**Kick-off: massage robot**

A chain of massage studios is short of therapists. It wants a massage robot: a six-axis arm on a wheeled cabinet, with a tablet on a swing arm. The chain will run the machines and pay for their repairs. We plan 200 a year at a works cost of about €15,000 each.

The client lies face down on a couch. The arm presses a thumb-shaped head into the back with 20 to 80 N, and never with more than 150 N. Allow for oiled skin with a friction of up to 0.5. The tool flange must carry 5 kg, and the arm must reach at least 850 mm from shoulder to wrist. The therapist changes heads in under a minute without tools. A handset and a second head travel with the machine.

One person rolls it between rooms, so it may weigh 130 kg at most and must pass a 900 mm door. Its front goes under the couch, where 200 mm is free. It must not tip with the arm at full stretch, loaded or pressing, in any direction. Staff will lean on it: allow 200 N on the top, 100 N on the tray and 50 N on the tablet.

Supply is 230 V through a C14 inlet, with an average draw of 350 W at most. Mains must stay isolated from the parts that the client touches. Client and therapist must each be able to stop the arm. Neither a stop nor a power cut may leave anyone pinned or let the arm fall. Oil and daily disinfectant wipes must not reach the drives.

The tool flange follows ISO 9409-1-50-4-M6, so that bought sensors fit. The tablet holder follows VESA 75. One technician with hand tools must be able to replace a failed joint drive on site in half a day.

We are a small-series machine builder with two assemblers. Tooling for the whole machine may cost €60,000.

---

**What the arm has to hold**

Two cases size the arm. The first is 5 kg (49 N) at full stretch. The second is the stroke: 80 N down with 40 N of drag.

A ready-made arm of this class would take most of the €15,000, and its joints could not be repaired on site. I therefore build the joints from bought gears, motors and bearings.

The upper arm is 455 mm long. The elbow axis lies 495 mm from the wrist centre (488 along the forearm, 83 across), so the stretched arm reaches 950 mm. At the required 850 mm the elbow is still bent by about 53°, well clear of the straight pose in which the arm can't move outward.

**Three modules of crossed barrels**

Joints 1 and 2 share one cast housing, 3 and 4 a second, 5 and 6 a third. In the first two, crossing axes would put both drives in the same space. The barrels therefore pass side by side, 103 and 83 mm apart. The wrist drives are short enough for their axes to meet. J4, J5 and J6 then cross in one point, which keeps the arm's calculation simple.

J1 could stand upright, but a level top would leave the arm less room to dip over the couch. I lean J1 and the top by 30°, so the top falls 69 mm over the 120 mm ahead of J1. The price is gravity on J1: half of about 130 N m, or 65 N m, against a rating of 115.

**One drive in three sizes**

A planetary gear near 100:1 needs several stages, leaves little room for cables through its middle, and has backlash that a client would feel when a stroke reverses. I use 101:1 strain-wave gears with hollow shafts.

| Joints | Needed with 5 kg, worst pose (estimate) | Rated / peak | Brake × 101 |
|---|---|---|---|
| J1, J2 | 112–115 N m at J2 | 115 / 200 N m | 152 N m |
| J3, J4 | 49–54 N m at J3 | 50 / 104 N m | 81 N m |
| J5, J6 | 9.6 N m at J5 | 9.4 / 34 N m | 25 N m |

The payload alone gives J2 49 N × 1.08 m = 53 N m; the arm's own weight is the rest. J3 and J5 run slightly over their ratings. The next size up would thicken the elbow and wrist for a pose that massage doesn't use, so the controller limits how long it is held; the time is to be tested.

J1's crossed-roller bearing sees about 2 × 130 N m / 0.075 m = 3.5 kN, against a static rating of 13 kN.

Each drive is a cartridge that slides into its housing from the output side. It is built and tested on the bench and replaced whole. Its housing, shield and flange are turned from C45, a job for ordinary lathes at 400 of each size a year.

**Pushing with a long thumb**

The thumb's tip is 342 mm from J5. Held plumb, 40 N of drag would ask 13.7 N m, more than J5 can give for long. The thumb therefore leans 15° into each stroke and lifts for the way back. J5 then needs about 80 N × 0.342 m × sin 15° = 7 N m.

A six-axis force sensor sits between flange and head. The arm retreats at 120 N. At 140 N a separate safety channel cuts the drives without delay.

**Changing heads by hand**

A screwed head would not stop at the same angle each time, and a thumb has a direction. Each head therefore has a 28 mm stem, 20 mm long, that slides into a coupling. A dowel sets the angle. A 5 mm sprung plunger bites 4 mm into the stem and draws back 4.6 mm.

The thumb is silicone moulded over a printed nylon core. The second head hangs in the tray.

**Castings and covers within €60,000**

Die-casting tools for five arm castings, or injection moulds for the large covers, would each break the tooling budget. The housings and links are sand-cast in A356 round cores and milled at the joints. Their open barrel ends support the cores. The upper arm is about 60 × 78 mm with a 6 mm wall. At 115 N m it sees roughly 6 MPa, so casting sets the wall, not strength.

The cabinet shells are vacuum-formed ABS. Forming needs open, tapered shapes, so the cabinet splits into a front and a rear shell. Small caps and blocks are printed in PA12 and need no tools.

**A foot that goes under the couch**

A rectangular base wide enough for stability could catch the couch's legs. The chassis is wide at the back and narrow in front, with casters 640 mm apart behind, 280 mm in front and 607 mm fore and aft. The nose is 121 mm high.

A 25 mm steel plate under the chassis adds 30 kg of ballast. With the casters turned inward, the sideways lever is 204 mm, and 110 kg × 9.81 × 0.204 m gives 220 N m. The loaded arm, stretched sideways, uses about 130 N m of it.

The frame is mostly 25 × 2 mm square steel tube, welded to a 12 mm chassis plate and a sloping 12 mm deck for the arm.

**Power, cables and stopping**

Mains passes an isolating transformer to a 48 V supply, which a battery buffer holds up. Power and bus run from board to board through the hollow joints. Fuses of 15, 10 and 6 A protect the wires as they get thinner. The camera's coax runs in one length, with spare turns in the forearm.

Two stop buttons and a switch in the client's hand open a safety relay. The controller has 0.5 s to lift the head; then the contactors drop and all six brakes close. In a power cut the arm parks on the battery. If everything else is dead, a guarded button frees J3's brake, and the forearm is lifted by hand.

**Assembly and repair**

The arm is built on the bench and lowered through the top cover. Four M8 bolts hold it, under a collar in two halves. To change a drive, the technician takes off the caps or lid at the joint, unplugs and draws back the leads that pass through it, unbolts the next link and draws the cartridge out. For J1 the arm first comes off the cart; the silicone round its foot and collar is cut for that and renewed. At J4, J5 and J6 a bonded plastic ring narrows the mouth; it has to be broken off first and renewed.

**Check against the brief**

- Payload 5 kg: missed for continuous holding in the worst pose, where J3 and J5 run up to a tenth over their ratings. J2 has almost no margin, and each 50 mm that the load's centre lies farther out adds 2.5 N m at J5. When the permitted time runs out, the controller lifts the head off the client and then closes the brakes, which hold 81 N m at J3 and 25 N m at J5. This stays open: J3 and J5 need stronger motors unless the chain agrees to timed holding, which must be settled before release.
- Reach: met, 950 mm.
- Pressing 20 to 80 N: J5's torque suffices only with the leaning stroke. Force control and the 150 N limit are to be tested.
- Mass: met on estimate, 110 kg.
- Door: met, 823 mm with all brake pedals turned outward and the tablet swung behind.
- Couch: met, 121 mm.
- Tipping: met on estimate with the loaded arm, with about 90 N m left sideways. Pressing with 150 N at full stretch lifts the cart's front and leaves less; to be tested.
- Top, 200 N: the supports hold it, since 200 N along a single 12 mm ABS pillar is only 1.8 MPa, and the slope's 100 N sideways bends the four screwed legs with about 18 MPa; the formed cover is to be tested.
- Tray, 100 N: to be tested. The aluminium floor is weakest beside a head socket; the tray is no handrail.
- Tablet, 50 N: the frame holds it, since 50 N at about 0.65 m is 33 N m, or 25 MPa if one rear post took it all; the bought arm's friction joints are to be tested.
- 230 V through C14: met. Average draw: to be tested.
- Isolation and power cut: provided for, to be tested.
- Stops: missed when the safety channel trips. At 140 N, if force sensor and motor currents disagree, or if the bus falls silent, it closes the brakes with the head still down, so the client stays pinned until the therapist frees J3 with the button. The head must sit on a sprung slide, held out by a magnet that loses its current with the drives, so that every cut draws it back. Stroke and holding force have to be worked out, and the added length costs torque at J5. The stop buttons and the client's switch lift the head first; to be tested.
- Oil and wipes: O-rings and gaskets close the joints, all the caps and the wrist lid; to be tested. Vents in the top would let a spill run down to 230 V. The air therefore leaves through slots in the rear shell's upright wall. The speaker sounds through some of them, and about 1,480 mm² stays free for the air; the cabinet's cooling is to be tested. Silicone closes the seams round the top cover, under the collar's edge and round the arm's foot.
- ISO 9409-1 flange and VESA 75: met, with four M6 threads on a 50 mm circle round a 31.5 mm recess, and holes 75 mm apart.
- Handset and second head on board: met. The 47 × 176 mm handset lies in a 52 × 190 mm pocket of the tray, beside the head's socket.
- Head change and half-day repair: to be tested.
- Works cost and tooling: not costed, which must be done before release. Own joints, three shared drive sizes, sand castings and formed covers serve them.
- 200 a year with two assemblers: not shown. They have about one working day for each machine and its six drives; the hours have to be worked out.

I haven't yet put the head's slide into the model that follows. It must be in before release: without it a client can be pinned.

design.py (build123d, millimetres) builds the pieces and their assembly, and ends with product, the parts list, where each made piece names the folder of its shop programs. Part 1 of 5:

FILE: design.py
"""Massage robot: a six-axis arm of three two-joint modules on a wheeled cabinet, with a tablet on a swing arm."""

import math
from collections import defaultdict
from contextlib import contextmanager
from functools import cache

from build123d import *


# ---------------------------------------------------------------- axes and pose
SLOPE = 30  # the cabinet's top, and J1 with it, leans toward the couch
J1_HEIGHT = 900  # the J1 seam above the floor
J2_AHEAD, J2_UP, J2_ABOVE_DECK = 103, 81, 220
UPPER_ARM, J4_OFFSET, FOREARM = 455, 83, 488
POSE = (-19, 1.5, -3, 7, 14, 8)
J2_SEAM, J3_SEAM = 56, 63  # the barrels' mouths, left of the arm's plane
J4_SEAM = 58  # ahead of J3
J5_SEAM, J6_SEAM = 45, 96  # from the wrist centre
SEAM_GAP, COVER_GAP, CAST_GAP = 0.8, 0.4, 1
RATIO = 101

HERE = Location()
FLIP = Rot(X=180)
TO_LEFT, TO_RIGHT, TO_REAR, TO_FRONT = Rot(Y=-90), Rot(Y=90), Rot(X=90), Rot(X=-90)  # each turns z that way
BASE = Pos(0, 0, J1_HEIGHT) * Rot(X=-SLOPE)
SHOULDER = BASE * Rot(Z=POSE[0])
UPPER = SHOULDER * Pos(0, J2_AHEAD, J2_UP) * Rot(X=POSE[1])
ELBOW = UPPER * Pos(0, 0, UPPER_ARM) * Rot(X=POSE[2]) * Pos(0, J4_SEAM, J4_OFFSET) * TO_REAR
FORE = ELBOW * FLIP * Pos(0, 0, -J4_SEAM) * Rot(Z=POSE[3])
WRIST = FORE * Pos(0, 0, FOREARM) * Rot(X=90 + POSE[4])
TOOL = WRIST * Rot(Z=POSE[5])

# ---------------------------------------------------------------- screws and fits
PITCH = {2: 0.4, 2.5: 0.45, 3: 0.5, 4: 0.7, 5: 0.8, 6: 1, 8: 1.25, 12: 1.75}
CLEAR = {2.5: 2.9, 3: 3.4, 4: 4.5, 5: 5.5, 6: 6.6, 8: 9}
CAP_HEAD = {2.5: 4.5, 3: 5.5, 4: 7, 5: 8.5, 6: 10, 8: 13}  # ISO 4762
BUTTON_HEAD = {3: 5.7, 4: 7.6, 5: 9.5, 6: 10.5}  # ISO 7380
KEY = {2.5: 2, 3: 2.5, 4: 3, 5: 4, 6: 5, 8: 6}
CLINCH = {3: (4.2, 6.3, 1.5), 4: (5.4, 7.9, 2)}  # shank, body and height of self-clinching nuts
SLIP, BOND, PRESS, TIGHT = 0.04, 0.08, 0.02, 0.04  # play of spigots and of bonded seats; interference of a light press, and of one that carries torque
LEAD_IN, EDGE_BREAK = 0.3, 0.5  # chamfers of turned pieces, and of the plates' cut edges that a hand meets


# ---------------------------------------------------------------- joint cartridges
class Cartridge:
    """Sizes of one joint size. z runs toward the output, from the face that seats in the cast housing."""

    collar, shield = 4, 2  # flanges of motor housing and bearing shield
    spigot, boss_pilot, pilot_high = 1.5, 2.5, 2  # of the output flange: in the bearing, in the flexspline and in the link
    ear, board_thick, post, dowel = 2, 1.6, 2.5, 3
    ring_thick, tube_lip, guide_high = 1.6, 1.5, 7  # output encoder ring, stop of the cable tube, posts of the wire guide
    tube_bearing_wide, tube_seal_wide, cord, gland = 4, 3, 1.5, 1.33  # the seam's O-ring is squeezed from its cord to the gland's height

    def __init__(self, **sizes):
        vars(self).update(sizes)
        self.spline_back = self.collar + self.shield
        self.spline_front = self.spline_back + self.spline
        self.ring_front = self.spline_back + self.cup_long
        self.out = self.ring_front + self.flange
        self.rim = self.out - self.bolt - 0.5  # the ring screws' heads lie below the output face
        self.seal_back = self.spline_back - 1 - self.seal_wide
        self.front_bearing = self.seal_back - 1 - self.bearing_wide
        self.rotor_seat = self.front_bearing - 1.5
        self.magnet_front = self.rotor_seat + self.overhang  # the magnets reach over the front bearing's hub
        self.magnet_back = self.magnet_front - self.magnet
        self.floor = self.magnet_back - self.end_turn - 1
        self.rear = self.floor - self.bearing_wide - 2.5
        self.brake_back = self.rear - self.brake_long
        self.board = self.rear - self.ear - self.standoff
        self.track = self.board + 2.4  # face of the motor's encoder disc and of the output's encoder ring, 1.5 from their heads
        self.hub_end = self.track + self.ring_thick + 0.6
        self.hub_back = self.brake_back - 0.4
        self.tail = self.hub_back + self.tube_bearing_wide + 0.6
        self.ring_back = self.hub_back - 0.4
        self.code_ring, self.code_disc, self.square = self.tube + 12, self.tube + 22, self.tube_bearing_d + 3
        self.skirt, self.groove = self.stack + 1, self.grip - 2.2
        self.tube_end = self.out + self.pilot_high - self.tube_lip
        self.ring_seat, self.guide_bore, self.ring_deep = self.tube - 0.6, self.tube - 3, self.bolt + 4
        self.race = self.shaft + 0.32 * (self.bearing_d - self.shaft)
        self.tie_bolt = min(self.bolt, 3)
        self.lead_radius, self.notch_end = self.stator / 2 - 2.5, self.floor + 3


LARGE = Cartridge(
    size=25, rated=115, peak=200, speed=180, watts=520, barrel=104, body=80, stack=96, grip=35.5, circle=88, bolt=4, bolts=10, bolt_long=45,
    cup=62.5, cup_long=34, spline=10, boss=40, boss_bore=20, boss_thick=8.5, boss_circle=31, boss_bolt=6, ring_bore=65, ring=79, ring_circle=72, ring_bolts=8,
    flange=8, pilot=43, link_circle=55, link_bolt=5, plate=9, stator=76, air_gap=51, magnet=18, overhang=3, end_turn=5, rotor_bore=28, shaft=20, shaft_bore=15.5,
    bearing="6804", bearing_d=32, bearing_wide=7, seal_d=28, seal_wide=4, hub=38, brake=56, brake_long=14, disc=3, brake_torque=1.5, tube=15,
    tube_bearing="6702", tube_bearing_d=21, tube_seal_d=21, roller_kn=(8.5, 13), lead_notch=(27.5, 16), post_circle=64, standoff=20, board_d=72, grams=(350, 160, 110, 470, 330, 85, 180))
MEDIUM = Cartridge(
    size=20, rated=50, peak=104, speed=180, watts=220, barrel=85, body=63, stack=77, grip=30.5, circle=70, bolt=3, bolts=8, bolt_long=40,
    cup=50, cup_long=29, spline=7.5, boss=32, boss_bore=16, boss_thick=5.5, boss_circle=24.5, boss_bolt=5, ring_bore=52, ring=63, ring_circle=57.5, ring_bolts=8,
    flange=7, pilot=34, link_circle=43, link_bolt=4, plate=6, stator=60, air_gap=40, magnet=14, overhang=1, end_turn=4.5, rotor_bore=23, shaft=17, shaft_bore=12.5,
    bearing="6803", bearing_d=26, bearing_wide=5, seal_d=23, seal_wide=3, hub=31, brake=48, brake_long=14, disc=3, brake_torque=0.8, tube=12,
    tube_bearing="6701", tube_bearing_d=18, tube_seal_d=18, roller_kn=(5.5, 8.5), lead_notch=(21.5, 15), post_circle=54, standoff=20, board_d=61, grams=(175, 75, 55, 265, 175, 50, 130))
SMALL = Cartridge(
    size=14, rated=9.4, peak=34, speed=200, watts=80, barrel=66, body=47, stack=59, grip=25.5, circle=53, bolt=2.5, bolts=6, bolt_long=30,
    cup=36, cup_long=23.5, spline=6, boss=23, boss_bore=12.5, boss_thick=4.5, boss_circle=17.5, boss_bolt=3, ring_bore=37.5, ring=47.5, ring_circle=42.5, ring_bolts=6,
    flange=6, pilot=24, link_circle=31, link_bolt=3, plate=5, stator=43, air_gap=28, magnet=10, overhang=0, end_turn=4.5, rotor_bore=19, shaft=15, shaft_bore=10.5,
    bearing="6802", bearing_d=24, bearing_wide=5, seal_d=21, seal_wide=3, hub=27.5, brake=32, brake_long=10, disc=2, brake_torque=0.25, tube=10,
    tube_bearing="6700", tube_bearing_d=15, tube_seal_d=17, roller_kn=(3, 4.3), lead_notch=(15, 15), post_circle=38.5, standoff=17, board_d=46, grams=(82, 18, 20, 135, 68, 20, 36))

# Sockets on top of the drive boards (kind, x, y, way of the mouth): power in, bus in, then those that lead on
SOCKETS = {
    LARGE: [("XT30", 15.5, 17.5, 180), ("JST GH 4", 24, 5, 180), ("MR30", 14, -18.5, 180), ("JST GH 4", 24, -5, 180)],
    MEDIUM: [("XT30", 12, 15.6, 180), ("JST GH 4", 20, 3.4, 180), ("MR30", 11, -17, 180), ("JST GH 2", 20, -5, 180)],
    SMALL: [("Nano-Fit 2 upright", -2.5, 17.2, -90), ("JST GH 2 upright", 8.5, 13, 0), ("Nano-Fit 2 upright", 12.5, -13, 90), ("JST GH 4 upright", 2, -10.5, 0)]}
# Sockets under the drive boards: the motor's (x of its pins), and the middle of the brake's
MOTOR_SOCKETS = {LARGE: -32, MEDIUM: -27.2, SMALL: -20.1}
BRAKE_SOCKETS = {j: (0, -j.brake / 2 - 3.4) for j in SOCKETS}
FUSES = {LARGE: 10, MEDIUM: 6, SMALL: 0.5}  # amps, before each step down to a thinner wire: to the elbow, to the wrist, to the force sensor
PHASES = {LARGE: ("AWG16", 10), MEDIUM: ("AWG18", 4.6), SMALL: ("AWG22", 1.7)}  # the motors' leads, and their amps at rated torque
WAVE_WASHERS = {LARGE: (0.8, 1.5, 155), MEDIUM: (0.6, 1.4, 105), SMALL: (0.4, 1.5, 50)}  # strip, free height and newtons: they hold the rotor against the gear's thrust in braking

FOOT_HIGH, FOOT_D, FOOT_CIRCLE, FOOT_FLANGE = J2_ABOVE_DECK - J2_UP, 156, 132, 12
SEAT = {"J1": 8, "J2": 7, "J3": 17, "J4": 8, "J5": 15, "J6": 9}  # depth of each cartridge's seat below the mouth
J1_AT = Pos(0, 0, SEAT["J1"]) * FLIP * Rot(Z=90)
J2_AT = Pos(SEAT["J2"] - J2_SEAM, J2_AHEAD, J2_UP) * TO_LEFT * Rot(Z=90)
J3_AT = Pos(SEAT["J3"] - J3_SEAM, -J4_OFFSET, J4_SEAM) * TO_LEFT * Rot(Z=-90)
J4_AT = Pos(0, 0, SEAT["J4"]) * FLIP * Rot(Z=-90)
J5_AT = Pos(SEAT["J5"] - J5_SEAM, 0, 0) * TO_LEFT
J6_AT = Pos(0, 0, SEAT["J6"] - J6_SEAM) * FLIP * Rot(Z=180)
# The output faces, in the frames of the links that they carry
J1_OUT = J1_AT * Pos(0, 0, LARGE.out)
J2_OUT = Pos(SEAT["J2"] - J2_SEAM - LARGE.out, 0, 0) * TO_LEFT
J3_OUT = Pos(SEAT["J3"] - J3_SEAM - MEDIUM.out, 0, UPPER_ARM) * TO_LEFT
J4_OUT = Pos(0, 0, J4_SEAM - SEAT["J4"] + MEDIUM.out)
J5_OUT = Pos(SEAT["J5"] - J5_SEAM - SMALL.out, 0, FOREARM) * TO_LEFT
J6_OUT = J6_AT * Pos(0, 0, SMALL.out)

# ---------------------------------------------------------------- links
RING_WIDE = {MEDIUM: 7, SMALL: 5}  # the black rings at J4, J5 and J6
BAND_FROM, BAND_WIDE, SOCKET_D, SPIGOT_D, SOCKET_SCREWS = 96, 22, 81, 72, 6  # the forearm's socket lies under the broad black band
LINK_CAP = {LARGE: (82, 31, 90), MEDIUM: (66, 23.5, 90), SMALL: (42, 16, 120)}  # diameter of the links' caps, and radius and angle of their screws
UPPER_ARM_BARS, FOREARM_BARS, TIE_BAR = [(-119, 47), (-108, 416)], [(-16, 190), (-82, 461)], 7  # (x, z) of the cast bars that the cable is tied to
CAST_WALL, FOREARM_WALL, CAP_WALL, DRAFT, BROW_FOOT = 6, 5, 2.5, 1.5, 3
# Rows of a flowing body: the two ends (x, z) of each oval section, and its half width in y.
UPPER_ARM_ROWS = [
    (-53, 52, -53, -52, 52), (-62, 52, -104, -52, 52), (-71, 53, -123, -52, 52), (-76, 60, -130, -30, 52), (-78, 80, -145, 30, 50),
    (-82, 130, -146, 100, 45), (-83, 235, -143, 235, 39), (-80, 345, -143, 370, 39), (-76, 392, -142, 465, 42), (-75, 406, -136, 490, 42.5),
    (-72, 412, -128, 497.5, 42.5), (-67, 412.5, -108, 497.5, 42.5), (-60, 412.5, -60, 497.5, 42.5)]
FOREARM_ROWS = [
    (42.5, 93, -42.5, 93, 42.5), (42.5, 112, -42.5, 112, 42.5), (42, 138, -42, 138, 42), (22, 190, -42, 182, 33), (-12, 265, -69, 245, 30),
    (-39, 345, -92, 330, 29), (-48, 410, -100, 410, 30), (-56, 442, -101, 470, 33), (-57, 454, -90, 521, 33), (-53, 455, -70, 521, 33), (-47, 455, -47, 521, 33)]
WRIST_ROWS = [(-48, -33, -48, 33, 33), (-40, -33, 5, 33, 33), (-33, -33, 33, 33, 33), (-33, -44, 33, 5, 33), (-33, -99, 33, -99, 33)]
WRIST_BORE, WRIST_CUT, WRIST_SILL = 51, 14, -48  # the opening under the wrist's lid


class Module:
    """A housing of two barrels. The roll barrel stands on z = 0; the cross barrel lies along x, ahead of it on the side hand."""

    def __init__(self, **sizes):
        vars(self).update(sizes)
        self.cross = Pos(0, self.hand * self.ahead, self.up) * TO_RIGHT
        self.facing = Rot(Z=90 * self.hand)  # turns x toward the cross barrel


SHOULDER_MODULE = Module(
    joint=LARGE, hand=1, ahead=J2_AHEAD, up=J2_UP, seam=J2_SEAM, roll_at=J1_AT, cross_at=J2_AT, cap_seat=18, crown=32, cut=70, brow=(10, 36), cap_screws=42.5,
    rows=[(-52, -3, 52, -3, 52), (-52, 40, 52, 40, 52), (-52, 68, 55, 68, 52), (-44, 93, 66, 93, 43), (-8, 103, 76, 105, 30), (28, 119, 80, 119, 18), (55, 121, 80, 122, 6)],
    waist_up=J2_UP - 4, waist=[(-47, 8, 47, 8, 24), (-46, 35, 42, 35, 32), (-38, 58, 24, 62, 36), (-53, 74, 12, 80, 40)])
ELBOW_MODULE = Module(
    joint=MEDIUM, hand=-1, ahead=J4_OFFSET, up=J4_SEAM, seam=J3_SEAM, roll_at=J4_AT, cross_at=J3_AT, cap_seat=23, crown=36, cut=62, brow=(16, 38), cap_screws=33.5,
    rows=[(-42.5, -3, 42.5, -3, 42.5), (-42.5, 30, 42.5, 30, 42.5), (-42, 64, 48, 64, 42), (-33, 88, 56, 82, 33), (-14, 94, 52, 90, 20), (10, 95, 28, 94, 4)],
    waist_up=J4_SEAM, waist=[(-38, 4, 38, 4, 18), (-41, 22, 40, 25, 31), (-37, 38, 30, 60, 39), (-62, 43, 14, 92, 42.5)])
WAIST_POCKET = (29, 15, 38, 13)  # cores out the elbow's waist beside the wire way: reach in x, half height, reach toward J3 and corner radius
HELMET_SEAT, SCREW_WELL = 3, 5  # height of the screws' seats in the top caps; width of the caps' screw wells
CROWN_SEAT, CROWN_SEAL = 2, 0.5  # height of the screws' seats in the side caps; thickness of the gasket under these caps

# ---------------------------------------------------------------- camera and tool
HOOD_ROWS = [(-9, 35.8, -95, 35.8, 35), (22, 38, -95, 35.8, 30), (44, 37.5, -94, 28, 20), (65, 35, -92, 18, 12)]  # x, half width, bottom, top, top radius
HOOD_SCREW, HOOD_BOSS = (23, -18), 33.2
LID_ROWS = [(WRIST_CUT, 29, 30.5, 28.5), (32, 29, 29, 28.5), (47, 27, 22.5, 20)]  # x, half width, top and top radius of the lid under the vented cover
LID_GASKET, LID_FOAM = 1, 1.5  # the gap under the lid's rim, and the free thickness of the strip in it
LID_WALL, LID_SCREWS, LID_SEAT, LID_WELL, LID_SILL = 2.5, ((0, 29.8), (-26.5, -30), (26.5, -30)), 5, 5.2, (55, 61)
GROMMET_AT, GROMMET_D = Pos(38, -10, WRIST_SILL + LID_GASKET), 4.5
VENTS, VENT_PITCH, VENT_X = 22, 4.2, (48, 57)
HOOD_FACET = ((2, 38, 20), (27, 38, -92), (5, 36, -95))  # the two ends of the slanted crease, and the cover's lower corner
CAMERA_AT, CAMERA, CAMERA_SCREWS, CAMERA_PORT = Pos(48, 0, -89), (20, 54, 18), (45, 4), Pos(7, 10, 18)
CAMERA_FLAT, ANGLE_BAR = Pos(31, 0, -71), (20, 3)  # the corner that the camera's bracket sits in; leg and wall of the bracket
ISO_CIRCLE, ISO_RECESS, ISO_DEEP, ISO_THREAD = 50, 31.5, 6, 6  # ISO 9409-1-50-4-M6
TOOL_D, TOOL_FLANGE, SENSOR_THICK, SENSOR_CIRCLE, SENSOR_PILOT = 62, 12, 18, 46, 20
FLANGE_CIRCLE, FLANGE_GRIP = 41, 8.7  # the tool flange's own screws lie outside its recess
SENSOR_PORT = Pos(0, 0, 9) * FLIP
TOOL_BAND, FLANGE_LINE, SENSOR_SEAM = (-13.5, -6.5), (6, 7), (3, 3.5)
ANCHOR_AT, ANCHOR_THICK, ANCHOR_POST, ANCHOR_HIGH = Pos(0, 0, TOOL_FLANGE - ISO_DEEP), 1.6, 2.5, 7  # the sensor's lead is tied to it
COUPLING_LONG, TOOL_PLATE, STEM_D, STEM_LONG, NECK_D, NECK_DEEP = 26, 19.5, 28, 20, 44, 16
LATCH_Z, LATCH_ANGLE, LATCH_FLAT, LATCH, NECK_ANGLE = 11, -45, 29, (21, 20, 8), 100
LATCH_PIN, LATCH_BITE, LATCH_STROKE, LATCH_POCKET, LATCH_SPRING, CLIP = 5, 4, 4.6, 5, (0.5, 7, 4, 15), (4, 9, 0.7)  # spring: wire, outside, coils, free length
INDEX_D, INDEX_DEEP, INDEX_ANGLES = 8, 0.8, (108, 36)  # the groove on a head lines up with the first of the coupling's two dimples
NECK_ROWS = [(-30.5, -198, 30.5, -198, 30.5), (-30, -208, 31, -222, 30.5), (-30, -218, 14, -240, 26), (-34, -228, 6, -262, 25)]
BALL_ROWS = [(-34, -228, 6, -262, 25), (-39, -231, 4, -272, 24), (-56, -228, 6, -296, 24)]
THUMB_AT = Pos(-41, 0, -272) * Rot(Y=147) * Rot(Z=180)
THUMB_ROWS = [(-2, -84, 2, -84, 2), (-17, -83, 17, -83, 19), (-29, -52, 27, -52, 32), (-22, -5, 27, -5, 31), (-21, 30, 34, 30, 28), (-25, 60, 27, 60, 24), (-13, 83, 13, 83, 14), (-2, 84, 2, 84, 2)]
BONE_ROWS = [(-2, -78, 2, -78, 2), (-12, -77, 12, -77, 14), (-23, -50, 21, -50, 26), (-16, -5, 21, -5, 25), (-15, 30, 28, 30, 22), (-19, 58, 21, 58, 18), (-9, 77, 9, 77, 9), (-2, 78, 2, 78, 2)]
BONE_WALL = 3

# ---------------------------------------------------------------- cabinet
SHELL_WALL, CABINET_WALL, SPLIT_Y, TOP_SEAM, TOP_LEVEL = 3, 3.2, -115, 912, -37  # TOP_LEVEL: the sloping top, below the J1 seam along J1
# Sections: z, y of the back, (x, y) of the inner and of the outer crease, half width, and y of the front
LEVELS = [(120, -282, 48, -275, 104, -234, 144, 86), (330, -270, 55, -262, 106, -220, 144, 82), (540, -227, 77, -219, 116, -188, 148, 92),
          (750, -200, 109, -193, 133, -174, 157, 112), (960, -189, 143, -183, 154, -169, 171, 124)]
ROLL_EDGE = -112  # where the rear roll is bonded to the top cover, along the slope
TONGUE = (152, 124, 941, 793)  # half widths and heights of the two ends of the front shell's notch for the top cover
MOUND, MOUND_HIGH, COLLAR_THICK, COVER_LEGS = 93, 18, 4, (126, 118)
ROLL_SEAM, ROLL_GROOVE, ROLL_LEDGE = (153, 26), (0.9, 0.5), 2  # x and slant, radius and depth of the seams of the roll's two cheeks; how far these stand back from the shell's rim
SIDE_PILLARS, SPEAKER = (116, 20), (0, 782, 18)  # the pillars under the top cover; x, z and depth of the speaker behind the flutes
STOP_AT, FREE_AT, STOP_D = (20, 772), (35, 690), 22  # y and z of the stop button on each side wall, and of the brake release on the right one
GRIP_SOCKET, GRIP_SOCKET_D, HOLSTER, HOLSTER_SCREWS, GRIP = (-60, 735), 16, (66, 665), 30, (34, 90)  # the patient's stop switch on the couch's side
SEAM_RAILS, SEAM_LAP, SEAM_SCREW_Y = {"lower": (130, 500, (160, 370)), "upper": (501, 870, (575, 785))}, (-128, -97), -105  # ends and screws of each rail
WINDOW, FLUTES = (-50, 50, 570, 646), (11, 5, (752, 812), (820, 844), 5)  # the bracket's window; count, pitch, ends of both rows and depth of the flutes above it, which go through the wall as vents
PAD_Y, POWER_Z, POWER_D, POWER_RISE = -201.5, 412, 25, 1.5
CASTER_HIGH, WHEEL_D, CASTER_TRAIL, PEDAL = 106, 75, 24, 90
REAR_CASTER, FRONT_CASTER = (320, -277), (140, 330)  # the nose rolls under the couch
CASTERS = [(side * x, y) for x, y in (REAR_CASTER, FRONT_CASTER) for side in (-1, 1)]
LOBE, WAIST, NECK = 32, (205, 115), 100  # the chassis round a caster; half width and front of its waist; half width of its neck
CHASSIS_THICK, BALLAST, DECK = 12, (-280, WAIST[1], 25), (250, 210, 12)  # the ballast's two ends and thickness
CHASSIS_TOP = CASTER_HIGH + CHASSIS_THICK
PLINTH_LOW, PLINTH_TOP = 80, CHASSIS_TOP + SHELL_WALL
TUBE, TUBE_WALL, REAR_POST, FRONT_POST = 25, 2, (80, -145), (106, -5)
REAR_RAILS, FRONT_RAILS, BLOCK_SCREWS = (229.5, 680), (212, 660), 30
BRACKET_Z, BRACKET, BRACKET_SCREWS, CARRIER = 608, (86, 66, 7), (69, 40), (100, 50, 6)
REAR_FACE, FRONT_FACE, PANEL_Y = REAR_POST[1] - TUBE / 2, FRONT_POST[1] + TUBE / 2, REAR_POST[1] + TUBE / 2
BRACKET_Y, PIVOT_Y = REAR_FACE - CARRIER[1], -240
PANEL, PANEL_THICK, DIN_RAILS, DIN_LONG, RAIL_SCREWS, END_CLAMP = (248, 262, 646), 2, (340, 520), 245, (-105, -35, 35, 105), 6
TRANSFORMER_AT, FAN_AT, INLET_AT = Pos(0, -85, CHASSIS_TOP), (40, -208), Pos(0, 76, 165) * TO_FRONT
TOROID, TOROID_PAD, TOROID_DISC = (56, 160, 74), (110, 2), (2.5, 12)  # bore, outside and height; size and thickness of its pads; thickness and dish of its clamp disc
BUFFER_AT, BUFFER, BUFFER_SCREWS = Pos(86, 39, CHASSIS_TOP), (48, 56, 150), (30.5, -13)
DECK_AT = BASE * Pos(0, 0, -FOOT_HIGH)
# Each earth wire has a stud of its own: what it is welded to, and its place, with x the way the wire leaves
EARTH_STUDS = {"inlet": ("Chassis plate-1", Pos(-94, 52, CHASSIS_TOP) * Rot(Z=-15)), "supply": ("Chassis plate-1", Pos(-90, 26, CHASSIS_TOP) * Rot(Z=-15)),
               "panel": ("Rear post-1", Pos(-REAR_POST[0], PANEL_Y, 715) * TO_FRONT), "foot": ("Deck plate-1", DECK_AT * Pos(-45, 90, 0))}
PANEL_EARTH, FOOT_EARTH, STUD_FLANGE, LUG = Pos(45, 628, 0) * Rot(Z=90), Pos(0, 67, FOOT_FLANGE - FOOT_HIGH) * Rot(Z=90), 3, 0.8
TRAY_TOP, TRAY_LOW, TRAY_FLOOR, TRAY_WALL = 300, 258, 6, 2.8
TRAY_TONGUE, TRAY_SEAT, TRAY_SCREWS = 130, (60, 10), (55, -168)
POCKET, POCKET_DEEP, SOCKET_AT, HEAD_SOCKET_D = (160, 212, -186, 4), 14, (156, -276), 84
HANDSET, KEYS, KEY_D, HANDSET_BOARD, HANDSET_SCREWS = (47, 176, 28), (36, 6, -24, -54), 16, 15, (66, -73)
GLUE_LINE, KEY_TRAVEL = 0.1, 0.3
HEAD_HIGH, HEAD_D, KNOB_D, KNOB_CIRCLE = 72, 108, 34, 64

# ---------------------------------------------------------------- swing arm and tablet
SWING, LIFT, PAN, TILT, ROLL = -20.5, 50.5, 21.5, 61, 1.8
ARM_LONG, ARM_PIVOTS, ARM_EAR, HEAD_EAR, POST_D, PIN_D = 313, (767, 805), 35, 28, 37, 20
POST_CHEEK, STAY_WIDE = 24, 28
TABLET, VESA = (318, 226, 9), 75
POST_AT = Pos(0, PIVOT_Y, 0) * Rot(Z=SWING)
ARM_END = POST_AT * Pos(ARM_EAR + ARM_LONG * math.cos(math.radians(LIFT)), 0, ARM_LONG * math.sin(math.radians(LIFT)))
KNUCKLE_AT = ARM_END * Pos(HEAD_EAR, 0, ARM_PIVOTS[1] - 4) * Rot(Z=PAN)
TILT_AT = KNUCKLE_AT * Pos(0, 0, 24) * Rot(X=TILT)
CRADLE_AT = TILT_AT * Pos(0, 0, 24) * Rot(Z=ROLL)
CRADLE_BACK = 8


# ---------------------------------------------------------------- features
def outline(points, radius=0):
    """A flat face through the corners (x, y) or (x, y, radius)."""
    with BuildSketch(mode=Mode.PRIVATE) as sketch:
        corners = [p[:2] for p in points]
        clockwise = sum(a[0] * b[1] - a[1] * b[0] for a, b in zip(corners, corners[1:] + corners[:1])) < 0
        Polygon(*(corners[::-1] if clockwise else corners), align=None)
        for p in points:
            if r := p[2] if len(p) > 2 else radius:
                fillet(sketch.vertices().sort_by_distance((*p[:2], 0))[0], r)
    return sketch.sketch.face()


def oblong(x0, x1, y0, y1, radius=0):
    return outline([(x0, y0), (x1, y0), (x1, y1), (x0, y1)], radius)


def slab(face, z0, z1, at=HERE, mode=Mode.ADD):
    """Extrudes a face from z0 to z1 of the frame at."""
    extrude(face.moved(at * Pos(0, 0, z0)), z1 - z0, dir=Plane(at).z_dir, mode=mode)


def turn(profile, at=HERE, mode=Mode.ADD):
    """Revolves a profile of (diameter, z) or (diameter, z, radius) about z of the frame at."""
    face = outline([(p[0] / 2, *p[1:]) for p in profile])
    revolve(face.moved(at * Rot(X=90)), Axis(at.position, Plane(at).z_dir), mode=mode)


def rods(places, d, z0, z1, mode=Mode.ADD):
    with Locations(*[place * Pos(0, 0, (z0 + z1) / 2) for place in places]):
        Cylinder(d / 2, abs(z1 - z0), mode=mode)


def bores(places, d, z0, z1):
    rods(places, d, z0, z1, Mode.SUBTRACT)


def flow(rows, wall=0, full=1 / 3, parted=False):
    """A smooth solid that starts and ends on its end rows and rounds off the rows between; with a wall, the room inside it.
    full: 1/3 gives elliptic sections, 3 nearly square ones. parted: each section is widest at x = 0."""
    nets = []
    for k, row in enumerate(rows):
        ends = [Vector(row[i], 0, row[i + 1]) for i in (0, 2)]
        across = (ends[1] - ends[0]).normalized()
        for n, i in enumerate((0, 2)):
            near = [Vector(r[i], 0, r[i + 1]) - ends[n] for r in rows[max(k - 1, 0):k] + rows[k + 1:k + 2]]
            ends[n] += across * (1 - i) * wall / max(sum(v.normalized().cross(across).length for v in near) / len(near), 0.55)
        middle = ends[0] + (ends[1] - ends[0]) * (row[0] / (row[0] - row[2]) if parted else 0.5)
        side = Vector(0, row[4] - wall, 0)
        reach = [(end - middle) * (1 + 1 / (3 * full)) for end in ends]
        nets.append([[middle + side, middle + side + out, middle - side + out, middle - side] for out in reach])
    joints = [nets[0], *([[(p + q) / 2 for p, q in zip(*pair)] for pair in zip(a, b)] for a, b in zip(nets[1:-2], nets[2:-1])), nets[-1]]
    weights = [1, full, full, 1]
    faces = [Face.make_bezier_surface([a[h], b[h], c[h]], [weights] * 3) for a, b, c in zip(joints, nets[1:], joints[1:]) for h in (0, 1)]
    faces += [Face(Wire([Edge.make_bezier(*half, weights=weights) for half in net])) for net in (nets[0], nets[-1])]
    return Solid(Shell(faces)).fix()


def box(x0, x1, y0, y1, z0, z1, radius=0, at=HERE, mode=Mode.ADD):
    slab(oblong(x0, x1, y0, y1, radius), z0, z1, at, mode)


def lift(z):
    return Pos(0, 0, z)


def circle_of(d, count, z=0, phase=0, at=HERE):
    """Places on a bolt circle; phase is in pitches."""
    return [at * Rot(Z=360 * (k + phase) / count) * Pos(d / 2, 0, z) for k in range(count)]


def corners(x, y, z=0, at=HERE):
    return [at * Pos(a * x / 2, b * y / 2, z) for a in (-1, 1) for b in (-1, 1)]


def pair(x, y=0, z=0, at=HERE, way=HERE):
    return [at * Pos(a * x, y, z) * way for a in (-1, 1)]


def sleeve(inside, outside, z0, z1):
    return [(inside, z0), (outside, z0), (outside, z1), (inside, z1)]


def broken(profile, size=LEAD_IN):
    """A turned profile with its square outer corners chamfered."""
    points = [Vector(d / 2, z) for d, z in profile]
    sense = sum(a.cross(b).Z for a, b in zip(points, points[1:] + points[:1]))
    out = []
    for a, b, c in zip(points[-1:] + points, points, points[1:] + points[:1]):
        square = abs((b - a).dot(c - b)) < 1e-6 and (b - a).cross(c - b).Z * sense > 0
        if square and b.X > 0 and min((b - a).length, (c - b).length) > 2.9 * size:
            out += [b + (a - b).normalized() * size, b + (c - b).normalized() * size]
        else:
            out.append(b)
    return [(2 * p.X, p.Y) for p in out]


HOLES = []  # (kind, place, diameter, depth, blind) of every machined hole; the drilling cycles are written from it


def drill(places, d, depth, kind="drill", blind=False, tip=0.18):
    """Holes down from each place: "drill", "tap", "ream", "counterbore" or "countersink"."""
    core = d - PITCH[d] if kind == "tap" else d - 0.2 * (kind == "ream")
    full = depth + (2 * PITCH[d] if kind == "tap" else 0.6 * (kind == "ream"))
    if kind == "countersink":
        profile = [(0, 0), (d, 0), (0, -d / 2)]
    elif blind:
        profile = list(dict.fromkeys([(0, 0), (d, 0), (d, -depth), (core, -depth), (core, -full), (0, -full - tip * core)]))
    else:
        profile = sleeve(0, d, 0, -depth)
    with BuildPart(mode=Mode.PRIVATE) as tool:
        turn(profile)
    add([tool.part.moved(place) for place in places], mode=Mode.SUBTRACT)
    HOLES.extend((kind, place, d, depth, blind) for place in places)


def tap(places, d, depth, blind=True):
    drill(places, d, depth, "tap", blind)


def ream(places, d, depth, blind=False):
    drill(places, d, depth, "ream", blind)


def plane_cut(a, b):
    """Takes away all that lies to the right of the line from a to b, each (x, z)."""
    along = (Vector(*b) - Vector(*a)).normalized() * 500
    start, right = Vector(*a) - along, Vector(along.Y, -along.X)
    slab(outline([tuple(p)[:2] for p in (start, start + along * 2, start + along * 2 + right, start + right)]), -300, 300, TO_REAR, Mode.SUBTRACT)


# ---------------------------------------------------------------- standard parts
def hexagon(flats):
    return outline([(flats / math.sqrt(3) * math.sin(k * math.pi / 3), flats / math.sqrt(3) * math.cos(k * math.pi / 3)) for k in range(6)])


@cache
def make_screw(standard, d, length):
    shank = [(0, -length), (0.76 * d, -length), (d, 0.12 * d - length)]
    if standard == "ISO4762":
        head, key = [(d, 0), (CAP_HEAD[d], 0), (CAP_HEAD[d], 0.9 * d), (CAP_HEAD[d] - 0.2 * d, d), (0, d)], KEY[d]
    elif standard == "ISO7380":
        head, key = [(d, 0), (BUTTON_HEAD[d], 0), (BUTTON_HEAD[d], 0.1 * d), (1.35 * d, 0.55 * d, 0.5 * d), (0, 0.55 * d)], 0.63 * d
    elif standard == "ISO10642":
        head, key = [(d, -0.62 * d), (2.24 * d, 0), (0, 0)], 0.63 * d
    elif standard == "ISO4026":
        head, key = [(d, 0), (0, 0)], d / 2
    else:
        shank = [(0, -length), (0.2 * d, -length), (d, 0.8 * d - length)]
        head, key = [(d, 0), (1.9 * d, 0), (1.9 * d, 0.83 * d, 0.33 * d), (0, 0.83 * d)], 0.6 * d
    with BuildPart() as screw:
        turn(shank + head)
        slab(hexagon(key), head[-1][1] - 0.45 * d, head[-1][1], mode=Mode.SUBTRACT)
    return screw.part


@cache
def make_ring(inside, outside, z0, z1, edge=0):
    """Bearing rings, seals, washers, dowels, inserts, tubes and bands."""
    with BuildPart() as ring:
        turn(broken(sleeve(inside, outside, z0, z1), edge) if edge else sleeve(inside, outside, z0, z1))
    return ring.part


@cache
def make_nut(d, flats, high, collar=0):
    with BuildPart() as nut:
        slab(hexagon(flats), 0, high, Rot(Z=30))
        if collar:
            turn([(0, high), (1.5 * d, high), (1.28 * d, high + collar), (0, high + collar)])
        bores([HERE], d, 0, high + collar)
    return nut.part


def make_clinch_nut(d):
    shank, body, high = CLINCH[d]
    with BuildPart() as nut:
        turn([(d, -0.9), (shank, -0.9), (shank, 0), (body, 0), (body, high), (d, high)])
    return nut.part


@cache
def make_standoff(length):
    with BuildPart() as standoff:
        slab(hexagon(4.5), 0, length)
        rods([HERE], Cartridge.post, -6, 0)
        bores([HERE], Cartridge.post, length - 7, length)
    return standoff.part


# ---------------------------------------------------------------- pieces of a joint cartridge
def stack_bolts(j, z, at=HERE):
    return circle_of(j.circle, j.bolts, z, 0.5, at)


def tie_bolts(j, z):
    return circle_of(j.circle, 2, z)


def seat_dowel(j, z, at=HERE):
    return circle_of(j.circle, j.bolts, z, 1, at)[:1]


def ring_bolts(j, z):
    return circle_of(j.ring_circle, j.ring_bolts, z)


def boss_bolts(j, z):
    return circle_of(j.boss_circle, 8, z)


def link_bolts(j, z, at=HERE):
    return circle_of(j.link_circle, j.ring_bolts, z, 0.5, at)


def link_dowel(j, z, at=HERE):
    return circle_of(j.link_circle, 1, z, 0, at)


def flange_bolts(z):
    return circle_of(FLANGE_CIRCLE, SMALL.ring_bolts, z, 0.5)


def posts(j, z):
    return [place * FLIP for place in circle_of(j.post_circle, 3, z)]


def make_motor_housing(j):
    seat = j.floor - j.bearing_wide - 1
    with BuildPart() as housing:
        turn(broken([
            (j.race + 1, j.rear), (j.body, j.rear), (j.body, 0), (j.stack - SLIP, 0), (j.stack - SLIP, j.collar), (j.stator, j.collar), (j.stator, j.magnet_back),
            (j.stator - 1.5, j.magnet_back), (j.stator - 1.5, j.floor), (j.bearing_d, j.floor), (j.bearing_d, seat), (j.race + 1, seat)]))
        drill(stack_bolts(j, j.collar), CLEAR[j.bolt], j.collar)
        tap(tie_bolts(j, j.collar), j.tie_bolt, j.collar, blind=False)
        ream(seat_dowel(j, j.collar), j.dowel + 0.1, j.collar)
        tap(posts(j, j.rear), j.post, j.floor - j.rear, blind=False)
        box(-j.body, -j.lead_notch[0], -j.lead_notch[1] / 2, j.lead_notch[1] / 2, j.rear, j.notch_end, 3, mode=Mode.SUBTRACT)  # the motor's leads pass with their plug on
    return housing.part


def make_bearing_shield(j):
    lip = j.seal_back - 1
    with BuildPart() as shield:
        turn(broken([
            (j.bearing_d, j.front_bearing), (j.hub, j.front_bearing), (j.hub, 1), (j.stator - SLIP, 1), (j.stator - SLIP, j.collar), (j.stack - 0.4, j.collar),
            (j.stack - 0.4, j.spline_back), (j.cup + 8 - SLIP, j.spline_back), (j.cup + 8 - SLIP, j.spline_back + 1), (j.cup + 3, j.spline_back + 1),
            (j.cup + 3, j.spline_back - 1), (j.seal_d, j.spline_back - 1), (j.seal_d, j.seal_back), (j.race + 1, j.seal_back), (j.race + 1, lip), (j.bearing_d, lip)]))
        drill(stack_bolts(j, j.spline_back) + tie_bolts(j, j.spline_back), CLEAR[j.bolt], j.shield)
    return shield.part


def shaft_flat(j):
    """Height above the axis, and the two ends, of the flat that drives the wave generator."""
    return j.shaft / 2 - 1, j.spline_back + 1, j.spline_front + 4


def shaft_seats(j):
    """Diameter, ends and tolerance of the seats that are ground in one holding: for the brake hub, the rear bearing, the front bearing with the seal, and the cam."""
    (_, front, tip), back = shaft_flat(j), j.rear - 1
    return [(j.shaft - 1 + TIGHT, j.tail, back, "h5"), (j.shaft, back, j.floor, "js5"), (j.shaft, j.front_bearing, front, "js5"), (j.shaft - 1 - SLIP, front, tip, "h6")]


def make_rotor_shaft(j, stock=0):
    (flat, front, tip), back = shaft_flat(j), j.rear - 1
    (tail, journal, _, end), seat, shoulder = (d + 2 * stock for d, *_ in shaft_seats(j)), j.rotor_bore - BOND, j.race - 0.4
    with BuildPart() as shaft:
        turn(broken([
            (j.shaft_bore, j.tail), (tail, j.tail), (tail, back), (journal - 0.4, back), (journal, back + 1), (journal, j.floor), (shoulder, j.floor), (shoulder, j.magnet_back - 2),
            (j.rotor_bore + 2, j.magnet_back - 2), (j.rotor_bore + 2, j.magnet_back), (seat, j.magnet_back), (seat, j.rotor_seat), (shoulder, j.rotor_seat),
            (shoulder, j.front_bearing), (journal, j.front_bearing), (journal, front - 1), (end, front), (end, tip), (j.shaft_bore, tip)]))
        box(flat, j.shaft, -j.shaft, j.shaft, front, tip, mode=Mode.SUBTRACT)
    return shaft.part


def flatted_bore(j, z0, z1):
    with BuildSketch(mode=Mode.PRIVATE) as bore:
        Circle((j.shaft - 1) / 2)
        add(oblong(shaft_flat(j)[0] + SLIP / 2, j.shaft, -j.shaft, j.shaft), mode=Mode.SUBTRACT)
    slab(bore.sketch.face(), z0, z1, mode=Mode.SUBTRACT)


def make_output_flange(j):
    """The small one carries the tool flange too, so its face runs out to the rim, with a notch for each ring screw."""
    back, step, top = j.ring_front - j.spigot, j.ring_circle - CAP_HEAD[j.bolt] - 1, j.out + j.pilot_high
    rim, nose = [(j.ring, j.out)] if j is SMALL else [(j.ring, j.rim), (step, j.rim), (step, j.out)], back - j.boss_pilot
    with BuildPart() as flange:
        turn(broken([
            (j.tube + BOND, nose), (j.boss_bore - SLIP / 2, nose), (j.boss_bore - SLIP / 2, back), (j.boss, back), (j.boss + 2, back + 0.4), (j.ring_bore - SLIP, back + 0.4),
            (j.ring_bore - SLIP, j.ring_front), (j.ring, j.ring_front), *rim, (j.pilot - SLIP, j.out), (j.pilot - SLIP, top), (j.tube + 1, top), (j.tube - 1, top - 1),
            (j.tube - 1, j.tube_end), (j.tube + BOND, j.tube_end)]))
        for place in ring_bolts(j, 0) if j is SMALL else ():
            box(-3, 9, -3, 3, j.rim, j.out, 2.99, place, Mode.SUBTRACT)
        drill(ring_bolts(j, j.rim), CLEAR[j.bolt], j.rim - j.ring_front)
        drill(boss_bolts(j, top), CLEAR[j.boss_bolt], top - back)
        tap(link_bolts(j, j.out) + flange_bolts(j.out) * (j is SMALL), j.link_bolt, j.out - back, blind=False)
        ream(link_dowel(j, j.out), j.dowel, 4, blind=True)
    return flange.part


def make_rotor(j):
    with BuildPart() as rotor:
        turn(sleeve(j.rotor_bore, j.air_gap - 1, j.magnet_back, j.magnet_front))
        bores([HERE], j.hub + 2, j.rotor_seat, j.magnet_front + 1)
    return rotor.part


def make_stator(j):
    low, high, d = j.magnet_back - j.end_turn, j.magnet_front + j.end_turn, j.stator - BOND
    with BuildPart() as stator:
        turn([(j.air_gap, j.magnet_back), (j.air_gap + 1.5, j.magnet_back), (j.air_gap + 1.5, low, 1), (d - 3, low, 1), (d - 3, j.magnet_back), (d, j.magnet_back),
              (d, j.magnet_front), (d - 3, j.magnet_front), (d - 3, high, 1), (j.air_gap + 1.5, high, 1), (j.air_gap + 1.5, j.magnet_front), (j.air_gap, j.magnet_front)])
    return stator.part


def make_circular_spline(j):
    with BuildPart() as spline:
        turn([(j.cup + 0.3, j.spline_back + 1.2), (j.cup + 8, j.spline_back + 1.2), (j.cup + 8, j.spline_back), (j.stack - 0.4, j.spline_back), (j.stack - 0.4, j.spline_front),
              (j.ring - SLIP, j.spline_front), (j.ring - SLIP, j.spline_front + 1), (j.cup + 0.3, j.spline_front + 1)])
        bores(stack_bolts(j, 0) + tie_bolts(j, 0), CLEAR[j.bolt], 0, j.grip)
    return spline.part


def make_flexspline(j):
    face = j.ring_front - j.spigot
    with BuildPart() as cup:
        turn([(j.cup - 1.2, j.spline_back + 1), (j.cup, j.spline_back + 1), (j.cup, face - 0.5, 1.5), (j.boss, face - 0.5), (j.boss, face), (j.boss_bore, face),
              (j.boss_bore, face - j.boss_thick), (j.boss, face - j.boss_thick), (j.boss, face - 1.1), (j.cup - 1.2, face - 1.1, 0.9)])
        bores(boss_bolts(j, face), j.boss_bolt, -j.boss_thick, 0)
    return cup.part


def make_wave_generator(j):
    """Its hub runs on past the shaft's end, and holds the seal on the cable tube."""
    _, z0, z1 = shaft_flat(j)
    nose = z1 + j.tube_seal_wide + 1
    with BuildPart() as cam:
        turn([(0, z0), (j.cup - 1.4, z0), (j.cup - 1.4, j.spline_front), (0.72 * j.cup, j.spline_front), (0.72 * j.cup, z0 + 3), (j.shaft + 6, z0 + 3), (j.shaft + 6, nose),
              (j.tube_seal_d + 2 * LEAD_IN, nose), (j.tube_seal_d, nose - 0.5), (j.tube_seal_d, z1 + 0.5), (0, z1 + 0.5)])
        flatted_bore(j, z0, nose)
    return cam.part


def raceway(j, play=0):
    """The gap between the bearing's rings. The V of the crossed rollers lies midway between bore and bolt holes, behind the inner ring's tapped flange."""
    middle, d, step = (j.spline_front + j.grip) / 2, (j.ring_bore + j.circle - CLEAR[j.bolt]) / 2 - 1 - play, j.ring_front - j.ring_deep - 1 + play
    return [(d, j.spline_front + 1.5), (d, middle - 1), (d + 2, middle), (d, middle + 1), (d, step), (j.ring - play, step)]


def make_roller_outer(j):
    with BuildPart() as ring:
        turn([(j.stack - 0.4, j.grip), (j.stack - 0.4, j.spline_front), (j.ring, j.spline_front), (j.ring, j.spline_front + 1.5), *raceway(j), (j.ring, j.grip)])
        bores(stack_bolts(j, 0), CLEAR[j.bolt], 0, j.grip)
        bores(tie_bolts(j, 0), CLEAR[j.tie_bolt], 0, j.grip)
        turn(sleeve(j.skirt - 2 * j.gland, j.skirt, -1, 1), lift(j.groove), Mode.SUBTRACT)
    return ring.part


def make_seam_seal(j):
    """An O-ring, stretched into the groove round the output bearing; the skirt of the next link turns on it."""
    with BuildPart() as ring:
        Torus(j.skirt / 2 - j.gland + j.cord / 2, j.cord / 2)
    return ring.part


def make_roller_inner(j):
    with BuildPart() as ring:
        turn([(j.ring_bore, j.ring_front), (j.ring_bore, j.spline_front + 1.5), *raceway(j, BOND), (j.ring - BOND, j.ring_front)])
        bores(ring_bolts(j, j.ring_front), j.bolt, -j.ring_deep, 0)
    return ring.part


def make_ball_ring(seat, race, wide, ridge=1):
    edge = math.copysign(2 * LEAD_IN, race - seat)
    with BuildPart() as ring:
        turn([(race, 0), (race, wide / 2 - ridge), (race + 2 * ridge, wide / 2), (race, wide / 2 + ridge), (race, wide), (seat + edge, wide), (seat, wide - LEAD_IN),
              (seat, LEAD_IN), (seat + edge, 0)])
    return ring.part


def make_brake_body(j):
    """Coil, armature and pressure plate, on three ears that the standoffs clamp."""
    with BuildPart() as brake:
        rods([HERE], j.brake, j.brake_back, j.rear)
        for place in circle_of(j.post_circle, 3):
            box(-8, 3.2, -3.5, 3.5, j.rear - j.ear, j.rear, 2, place)
        bores(circle_of(j.post_circle, 3), CLEAR[j.post], j.rear - j.ear, j.rear)
        bores([HERE], j.square + 1, j.brake_back, j.rear)
        bores([HERE], 1.2 * j.square + 1, j.rear - 2 - j.disc, j.rear)
        bores([HERE], j.brake - 3, j.rear - 2.2 - j.disc, j.rear - 1.8)
    return brake.part


def brake_square(j, play=0):
    """The square with turned corners on which the disc floats."""
    with BuildSketch(mode=Mode.PRIVATE) as square:
        Rectangle(j.square + play, j.square + play)
        Circle(0.6 * j.square + play, mode=Mode.INTERSECT)
    return square.sketch.face()

def make_brake_hub(j, squared=True):
    """Pressed on the shaft's tail. It drives the brake's disc, and carries the motor's encoder disc and the bearing of the cable tube."""
    front, step, floor = j.rear - 1, j.rear - 1.8 - j.disc, j.hub_back + j.tube_bearing_wide
    neck, disc_seat, seat = j.square - 0.2, j.square - 1 - SLIP, j.tube_bearing_d - PRESS / 2
    with BuildPart() as hub:
        turn(broken([(seat, j.hub_end), (disc_seat, j.hub_end), (disc_seat, j.hub_back), (neck, j.hub_back), (neck, step), (1.2 * j.square, step), (1.2 * j.square, front),
                     (j.shaft - 1, front), (j.shaft - 1, floor), (seat, floor)], 0.2))
        if squared:
            slab(oblong(-j.square / 2, j.square / 2, -j.square / 2, j.square / 2), j.hub_end, front, mode=Mode.INTERSECT)
    return hub.part


def make_brake_disc(j):
    with BuildPart() as disc:
        rods([HERE], j.brake - 4, j.rear - 2 - j.disc, j.rear - 2)
        slab(brake_square(j, BOND), j.brake_back, j.rear, mode=Mode.SUBTRACT)
    return disc.part


def encoder_screw(j):
    """Where the set screw's tip bears on the brake hub."""
    return Rot(Z=-60) * Pos((j.square - 1 - SLIP) / 2, 0, (j.hub_end + j.hub_back) / 2) * TO_RIGHT


def make_motor_encoder_disc(j):
    with BuildPart() as disc:
        turn([(j.code_ring + 1, j.track), (j.code_disc, j.track), (j.code_disc, j.hub_back), (j.square - 1, j.hub_back), (j.square - 1, j.hub_end), (j.code_ring + 1, j.hub_end)])
        bores([encoder_screw(j)], 2, -1, 9)
    return disc.part


def make_output_encoder_ring(j):
    """Its hub is bonded against the tube's shoulder with a medium-strength retaining compound, and shuts the tube's bearing in."""
    bore, face = j.ring_seat + SLIP, j.track + j.ring_thick
    with BuildPart() as ring:
        turn([(bore, j.track), (j.code_ring, j.track), (j.code_ring, face), (j.tube + 1.6, face), (j.tube + 1.6, j.ring_back), (bore, j.ring_back)])
    return ring.part


def make_drive_board(j):
    with BuildPart() as board:
        turn(sleeve(j.tube - 1, j.board_d, 0, j.board_thick))
        bores(circle_of(j.post_circle, 3), 2.7, 0, j.board_thick)
    return board.part


def guide_posts(j):
    """The inner faces of the posts for power, bus and video line."""
    return [Rot(Z=angle) * Pos(j.guide_bore / 2, 0, 0) for angle in (180, 0, 90)]


def make_wire_guide(j):
    """Lines the board's hole and holds the wires off the turning tube's edge; they are tied to its posts, so that no twist reaches a plug."""
    seat, top = j.tube - 1 - 0.2, j.board_thick + 1.2
    with BuildPart() as guide:
        turn([(j.guide_bore, -1.2, 0.6), (seat, -1.2), (seat, j.board_thick), (j.tube + 1.4, j.board_thick), (j.tube + 1.4, top), (j.guide_bore, top)])
        for place in guide_posts(j):
            box(0.1, 1.9, -1.3, 1.3, top, j.guide_high, 0.6, place)
            box(0.1, 2.6, -1.3, 1.3, j.guide_high - 1, j.guide_high, 0.6, place)
    return guide.part


# ---------------------------------------------------------------- housings
def cartridge_seat(j, at, depth):
    """Counterbore, bore, tapped holes and dowel hole that take a cartridge."""
    turn([(0, -15), (j.body + 0.6, -15), (j.body + 0.6, 0), (j.stack, 0), (j.stack, depth - 0.4), (j.stack + 0.8, depth), (0, depth)], at, Mode.SUBTRACT)
    tap(stack_bolts(j, 0, at), j.bolt, j.bolt_long - j.grip + 2 * PITCH[j.bolt])
    ream(seat_dowel(j, 0, at), j.dowel, 5, blind=True)


@cache
def roll_barrel(m, wall=0):
    rows = m.rows if not wall else [*m.rows[:3], *[(a + wall, b - wall, c - wall, d - wall, w - wall * 0.8) for a, b, c, d, w in m.rows[3:]]]
    if wall:
        rows[:3] = [(a + wall, b, c - wall, d, w - wall) for a, b, c, d, w in rows[:3]]
    return flow(rows).moved(m.facing)


def cross_crown(m, wall=0):
    """Profile of the cross barrel's cap."""
    d = m.joint.barrel - 9 - 3 * wall
    return [(0, m.cap_seat), (d, m.cap_seat), (d - 14, m.crown - 3.5 - wall, 10), (d - 50, m.crown - wall, 60), (0, m.crown - wall)]


def helmet_room(m, back=0, floor=0):
    """What the roll barrel's cap takes: all above the cut and behind the slanted brow, which has draft both ways."""
    start, lean = m.brow
    sections = []
    for y in (-70, 0, 70):
        fall = abs(y) * math.tan(math.radians(DRAFT))
        low = floor - fall * bool(floor)
        edge = lambda rise: (start - back + fall + max(rise - BROW_FOOT, 0) * math.tan(math.radians(lean)), y, m.cut + rise)
        sections.append(Wire.make_polygon([(-70, y, m.cut + low), edge(low), edge(BROW_FOOT), edge(70), (-70, y, m.cut + 70)]))
    return Solid.make_loft(sections, ruled=True).moved(m.facing)


def helmet_screws(m):
    return [m.facing * Rot(Z=angle) * Pos(m.joint.body / 2 + 4.5, 0, m.cut) for angle in (98, 180, 262)]


def crown_screws(m):
    return circle_of(2 * m.cap_screws, 3, m.cap_seat, 0, m.cross * Rot(Z=90 * m.hand))


@cache
def module_skin(m):
    d = m.joint.barrel
    with BuildPart() as skin:
        add(roll_barrel(m))
        turn([(0, -m.seam - 3), (d - 0.5, -m.seam - 3), (d + 2, 0), (d + 1, m.cap_seat - 10, 24), (d - 9, m.cap_seat), (d - 11.5, m.cap_seat + 2.5), (0, m.cap_seat + 2.5)], m.cross)
        add(flow(m.waist, parted=True).moved(lift(m.waist_up) * Rot(X=-90 * m.hand)))
    return skin.part


def waist_pocket():
    """Keeps the wall that lies farthest from the feeder thinner than the way to it."""
    reach, half, deep, radius = WAIST_POCKET
    with BuildPart() as pocket:
        box(0, reach, -half, half, 0, deep, radius)
        fillet(pocket.edges().group_by(Axis.Z)[-1], 4)
    return pocket.part


@cache
def module_room(m):
    """The cored hollow: both barrels and the wire way between them."""
    j, seat = m.joint, m.roll_at.position.Z
    cross_seat, wide, cored = m.cross_at.position.X, j.barrel - 2 * CAST_WALL, j.body - 4
    with BuildPart() as room:
        turn([(0, -4), (cored, -4), (cored, seat + 11), (wide, seat + 19, 3), (wide, m.cut - 16, 3), (j.body + 1, m.cut - 9), (j.body + 1, m.cut + 6),
              (j.body - 24, m.cut + 20), (0, m.cut + 20)])
        turn([(0, -m.seam - 4), (cored, -m.seam - 4), (cored, cross_seat + 11), (wide, cross_seat + 19, 3), (wide, m.cap_seat - 12), (j.barrel - 18, m.cap_seat - 4),
              (j.barrel - 18, m.cap_seat + 4), (0, m.cap_seat + 4)], m.cross)
        box(-20, m.cap_seat - 6, -24, 14, 0, m.ahead, 8, lift(m.up) * Rot(Z=90 + 90 * m.hand) * TO_REAR * Rot(Z=90 + 90 * m.hand) * Pos(0, 5, 0))
        if m is ELBOW_MODULE:
            add(waist_pocket().moved(lift(m.up) * TO_REAR))
        for place in crown_screws(m):
            box(-4, 12, -4.5, 4.5, -11, 5, 4, place, Mode.SUBTRACT)
    return room.part


def make_module_housing(m):
    j = m.joint
    with BuildPart() as housing:
        add(module_skin(m))
        add(helmet_room(m), mode=Mode.SUBTRACT)
        add(module_room(m), mode=Mode.SUBTRACT)
        bores([HERE], j.barrel + 4, -5, 0)
        bores([m.cross], j.barrel + 4, -m.seam - 5, -m.seam)
        bores([m.cross], j.barrel - 8, m.cap_seat, m.crown + 20)
        cartridge_seat(j, m.roll_at, m.roll_at.position.Z)
        cartridge_seat(j, m.cross_at, m.cross_at.position.X + m.seam)
        tap(helmet_screws(m) + crown_screws(m), 2.5, 6)
    return housing.part


def make_shoulder_housing():
    return make_module_housing(SHOULDER_MODULE)


def make_elbow_housing():
    return make_module_housing(ELBOW_MODULE)


def cap_screw_holes(places, seat):
    bores(places, CLEAR[2.5], -1, seat)
    bores(places, SCREW_WELL, seat, 30)


def make_helmet_cap(m):
    with BuildPart() as hollow:
        add(roll_barrel(m, CAP_WALL))
        for place in helmet_screws(m):
            box(-4, 12, -4, 4, -1, 40, 3.5, place, Mode.SUBTRACT)
    with BuildPart() as cap:
        add(module_skin(m))
        add(helmet_room(m, CAST_GAP), mode=Mode.INTERSECT)
        add(hollow.part, mode=Mode.SUBTRACT)
        cap_screw_holes(helmet_screws(m), HELMET_SEAT)
        for place in helmet_screws(m) if m is ELBOW_MODULE else ():  # on the steeper cap the wells open outward, where their walls would run out to a feather edge
            box(0, 12, -SCREW_WELL / 2, SCREW_WELL / 2, HELMET_SEAT, 30, at=place, mode=Mode.SUBTRACT)
    return cap.part


def make_brow_gasket(m):
    """Shuts the gap between the top cap and the cast brow. It cures on the cap's rim against the waxed casting, so that the cap still comes off"""
    with BuildPart() as gasket:
        add(module_skin(m))
        add(helmet_room(m) - helmet_room(m, CAST_GAP), mode=Mode.INTERSECT)
        add(roll_barrel(m, CAP_WALL), mode=Mode.SUBTRACT)
    return gasket.part


def make_crown_cap(m, low=CROWN_SEAL, high=40):
    """The layer below it, of the same outline, is its gasket"""
    screws = [m.cross.inverse() * place for place in crown_screws(m)]
    with BuildPart() as hollow:
        turn(cross_crown(m, 2))
        for place in screws:
            box(-4, 12, -4, 4, -1, 20, 3.5, place, Mode.SUBTRACT)
    with BuildPart() as cap:
        turn(cross_crown(m))
        add(hollow.part, mode=Mode.SUBTRACT)
        cap_screw_holes(screws, CROWN_SEAT)
        box(-60, 60, -60, 60, m.cap_seat + low, m.cap_seat + high, mode=Mode.INTERSECT)
    return cap.part


def hood_screws(out):
    return [Pos(HOOD_SCREW[0], 0, HOOD_SCREW[1]) * way * lift(out) for way in (TO_REAR, TO_FRONT)]


def lid_screws(out):
    return [Pos(WRIST_CUT + out, y, z) * TO_RIGHT for y, z in LID_SCREWS]


@cache
def wrist_skin():
    return flow(WRIST_ROWS)


@cache
def wrist_room():
    cored, j5, j6 = SMALL.body - 4, J5_AT.position.X, J6_AT.position.Z
    with BuildPart() as room:
        turn([(0, -J5_SEAM - 4), (cored, -J5_SEAM - 4), (cored, j5 + 8), (WRIST_BORE, j5 + 13), (WRIST_BORE, 36), (0, 36)], TO_RIGHT)
        turn([(0, -J6_SEAM - 4), (cored, -J6_SEAM - 4), (cored, j6 + 8), (54, j6 + 14, 3), (54, -33, 3), (40, -12), (0, -12)])
    return room.part


def flat_screws(out):
    return [CAMERA_FLAT * Pos(out, y, 13) * TO_RIGHT for y in (-7, 7)]


def make_wrist_housing():
    with BuildPart() as housing:
        add(wrist_skin())
        add(wrist_room(), mode=Mode.SUBTRACT)
        box(WRIST_CUT, 40, -40, 40, WRIST_SILL, 40, mode=Mode.SUBTRACT)
        box(0, 9, -40, 40, 0, 30, at=CAMERA_FLAT, mode=Mode.SUBTRACT)
        tap(flat_screws(0), 3, 7, blind=False)
        bores([TO_LEFT], 80, J5_SEAM, J5_SEAM + 5)
        bores([FLIP], 80, J6_SEAM, J6_SEAM + 5)
        cartridge_seat(SMALL, J5_AT, SEAT["J5"])
        cartridge_seat(SMALL, J6_AT, SEAT["J6"])
        tap(lid_screws(0), 2.5, 6)
    return housing.part


def lid_form(wall=0, floor=LID_GASKET):
    with BuildPart() as form:
        loft([hood_section(x, half, WRIST_SILL - 9, top, radius, wall) for x, half, top, radius in LID_ROWS], ruled=True)
        box(0, LID_ROWS[-1][0] - wall, -40, 40, WRIST_SILL + floor + wall, 40, mode=Mode.INTERSECT)
        rods(lid_screws(0), *((9, 0, 40, Mode.SUBTRACT) if wall else (6, 0, LID_SEAT)))
    return form.part


def make_wrist_lid():
    """Shuts the boards and encoders of J5 and J6 off from the camera's vented room, and carries the camera cover"""
    with BuildPart() as lid:
        add(lid_form())
        add(lid_form(LID_WALL), mode=Mode.SUBTRACT)
        box(0, WRIST_CUT + LID_GASKET, -40, 40, WRIST_SILL, 40, mode=Mode.SUBTRACT)
        bores([lift(WRIST_SILL)], LID_SILL[0], 0, LID_GASKET + LID_WALL)
        rods(lid_screws(0), 5, 0, LID_GASKET)
        rods(hood_screws(0), 8, 25, HOOD_BOSS)
        bores(lid_screws(0), CLEAR[2.5], 0, LID_SEAT)
        bores(lid_screws(0), LID_WELL, LID_SEAT, 40)
        for place, angle in zip(lid_screws(0), (180, -90, 90)):  # the screws' wells are channels, open to the outside
            box(0, LID_WELL, -LID_WELL / 2, LID_WELL / 2, LID_SEAT, 40, at=place * Rot(Z=angle), mode=Mode.SUBTRACT)
        bores(hood_screws(HOOD_BOSS), 3.5, -6, 0)
        bores([GROMMET_AT], GROMMET_D, 0, LID_WALL)
    return lid.part


def make_lid_gasket():
    """A foam strip round the lid's rim, squeezed by a third when the lid's feet meet the casting"""
    with BuildPart() as gasket:
        add(lid_form(floor=0))
        add(lid_form(LID_WALL, -LID_WALL), mode=Mode.SUBTRACT)
        box(WRIST_CUT + LID_FOAM, 60, -40, 40, WRIST_SILL, 40, mode=Mode.SUBTRACT)
        turn(sleeve(*LID_SILL, WRIST_SILL, WRIST_SILL + LID_FOAM))
        box(-40, WRIST_CUT, -40, 40, WRIST_SILL, 40, mode=Mode.SUBTRACT)
        bores(lid_screws(0), 6.2, 0, LID_FOAM)
    return gasket.part


def make_grommet():
    with BuildPart() as grommet:
        turn([(0.8, -1), (7, -1), (7, 0), (GROMMET_D, 0), (GROMMET_D, LID_WALL), (5.5, LID_WALL), (4, LID_WALL + 1.2), (0.8, LID_WALL + 1.2)])
    return grommet.part


# ---------------------------------------------------------------- foot and links
def foot_dowels(z):
    return circle_of(FOOT_CIRCLE, 2, z)


def foot_bolts(z):
    return circle_of(FOOT_CIRCLE, 4, z, 0.4)
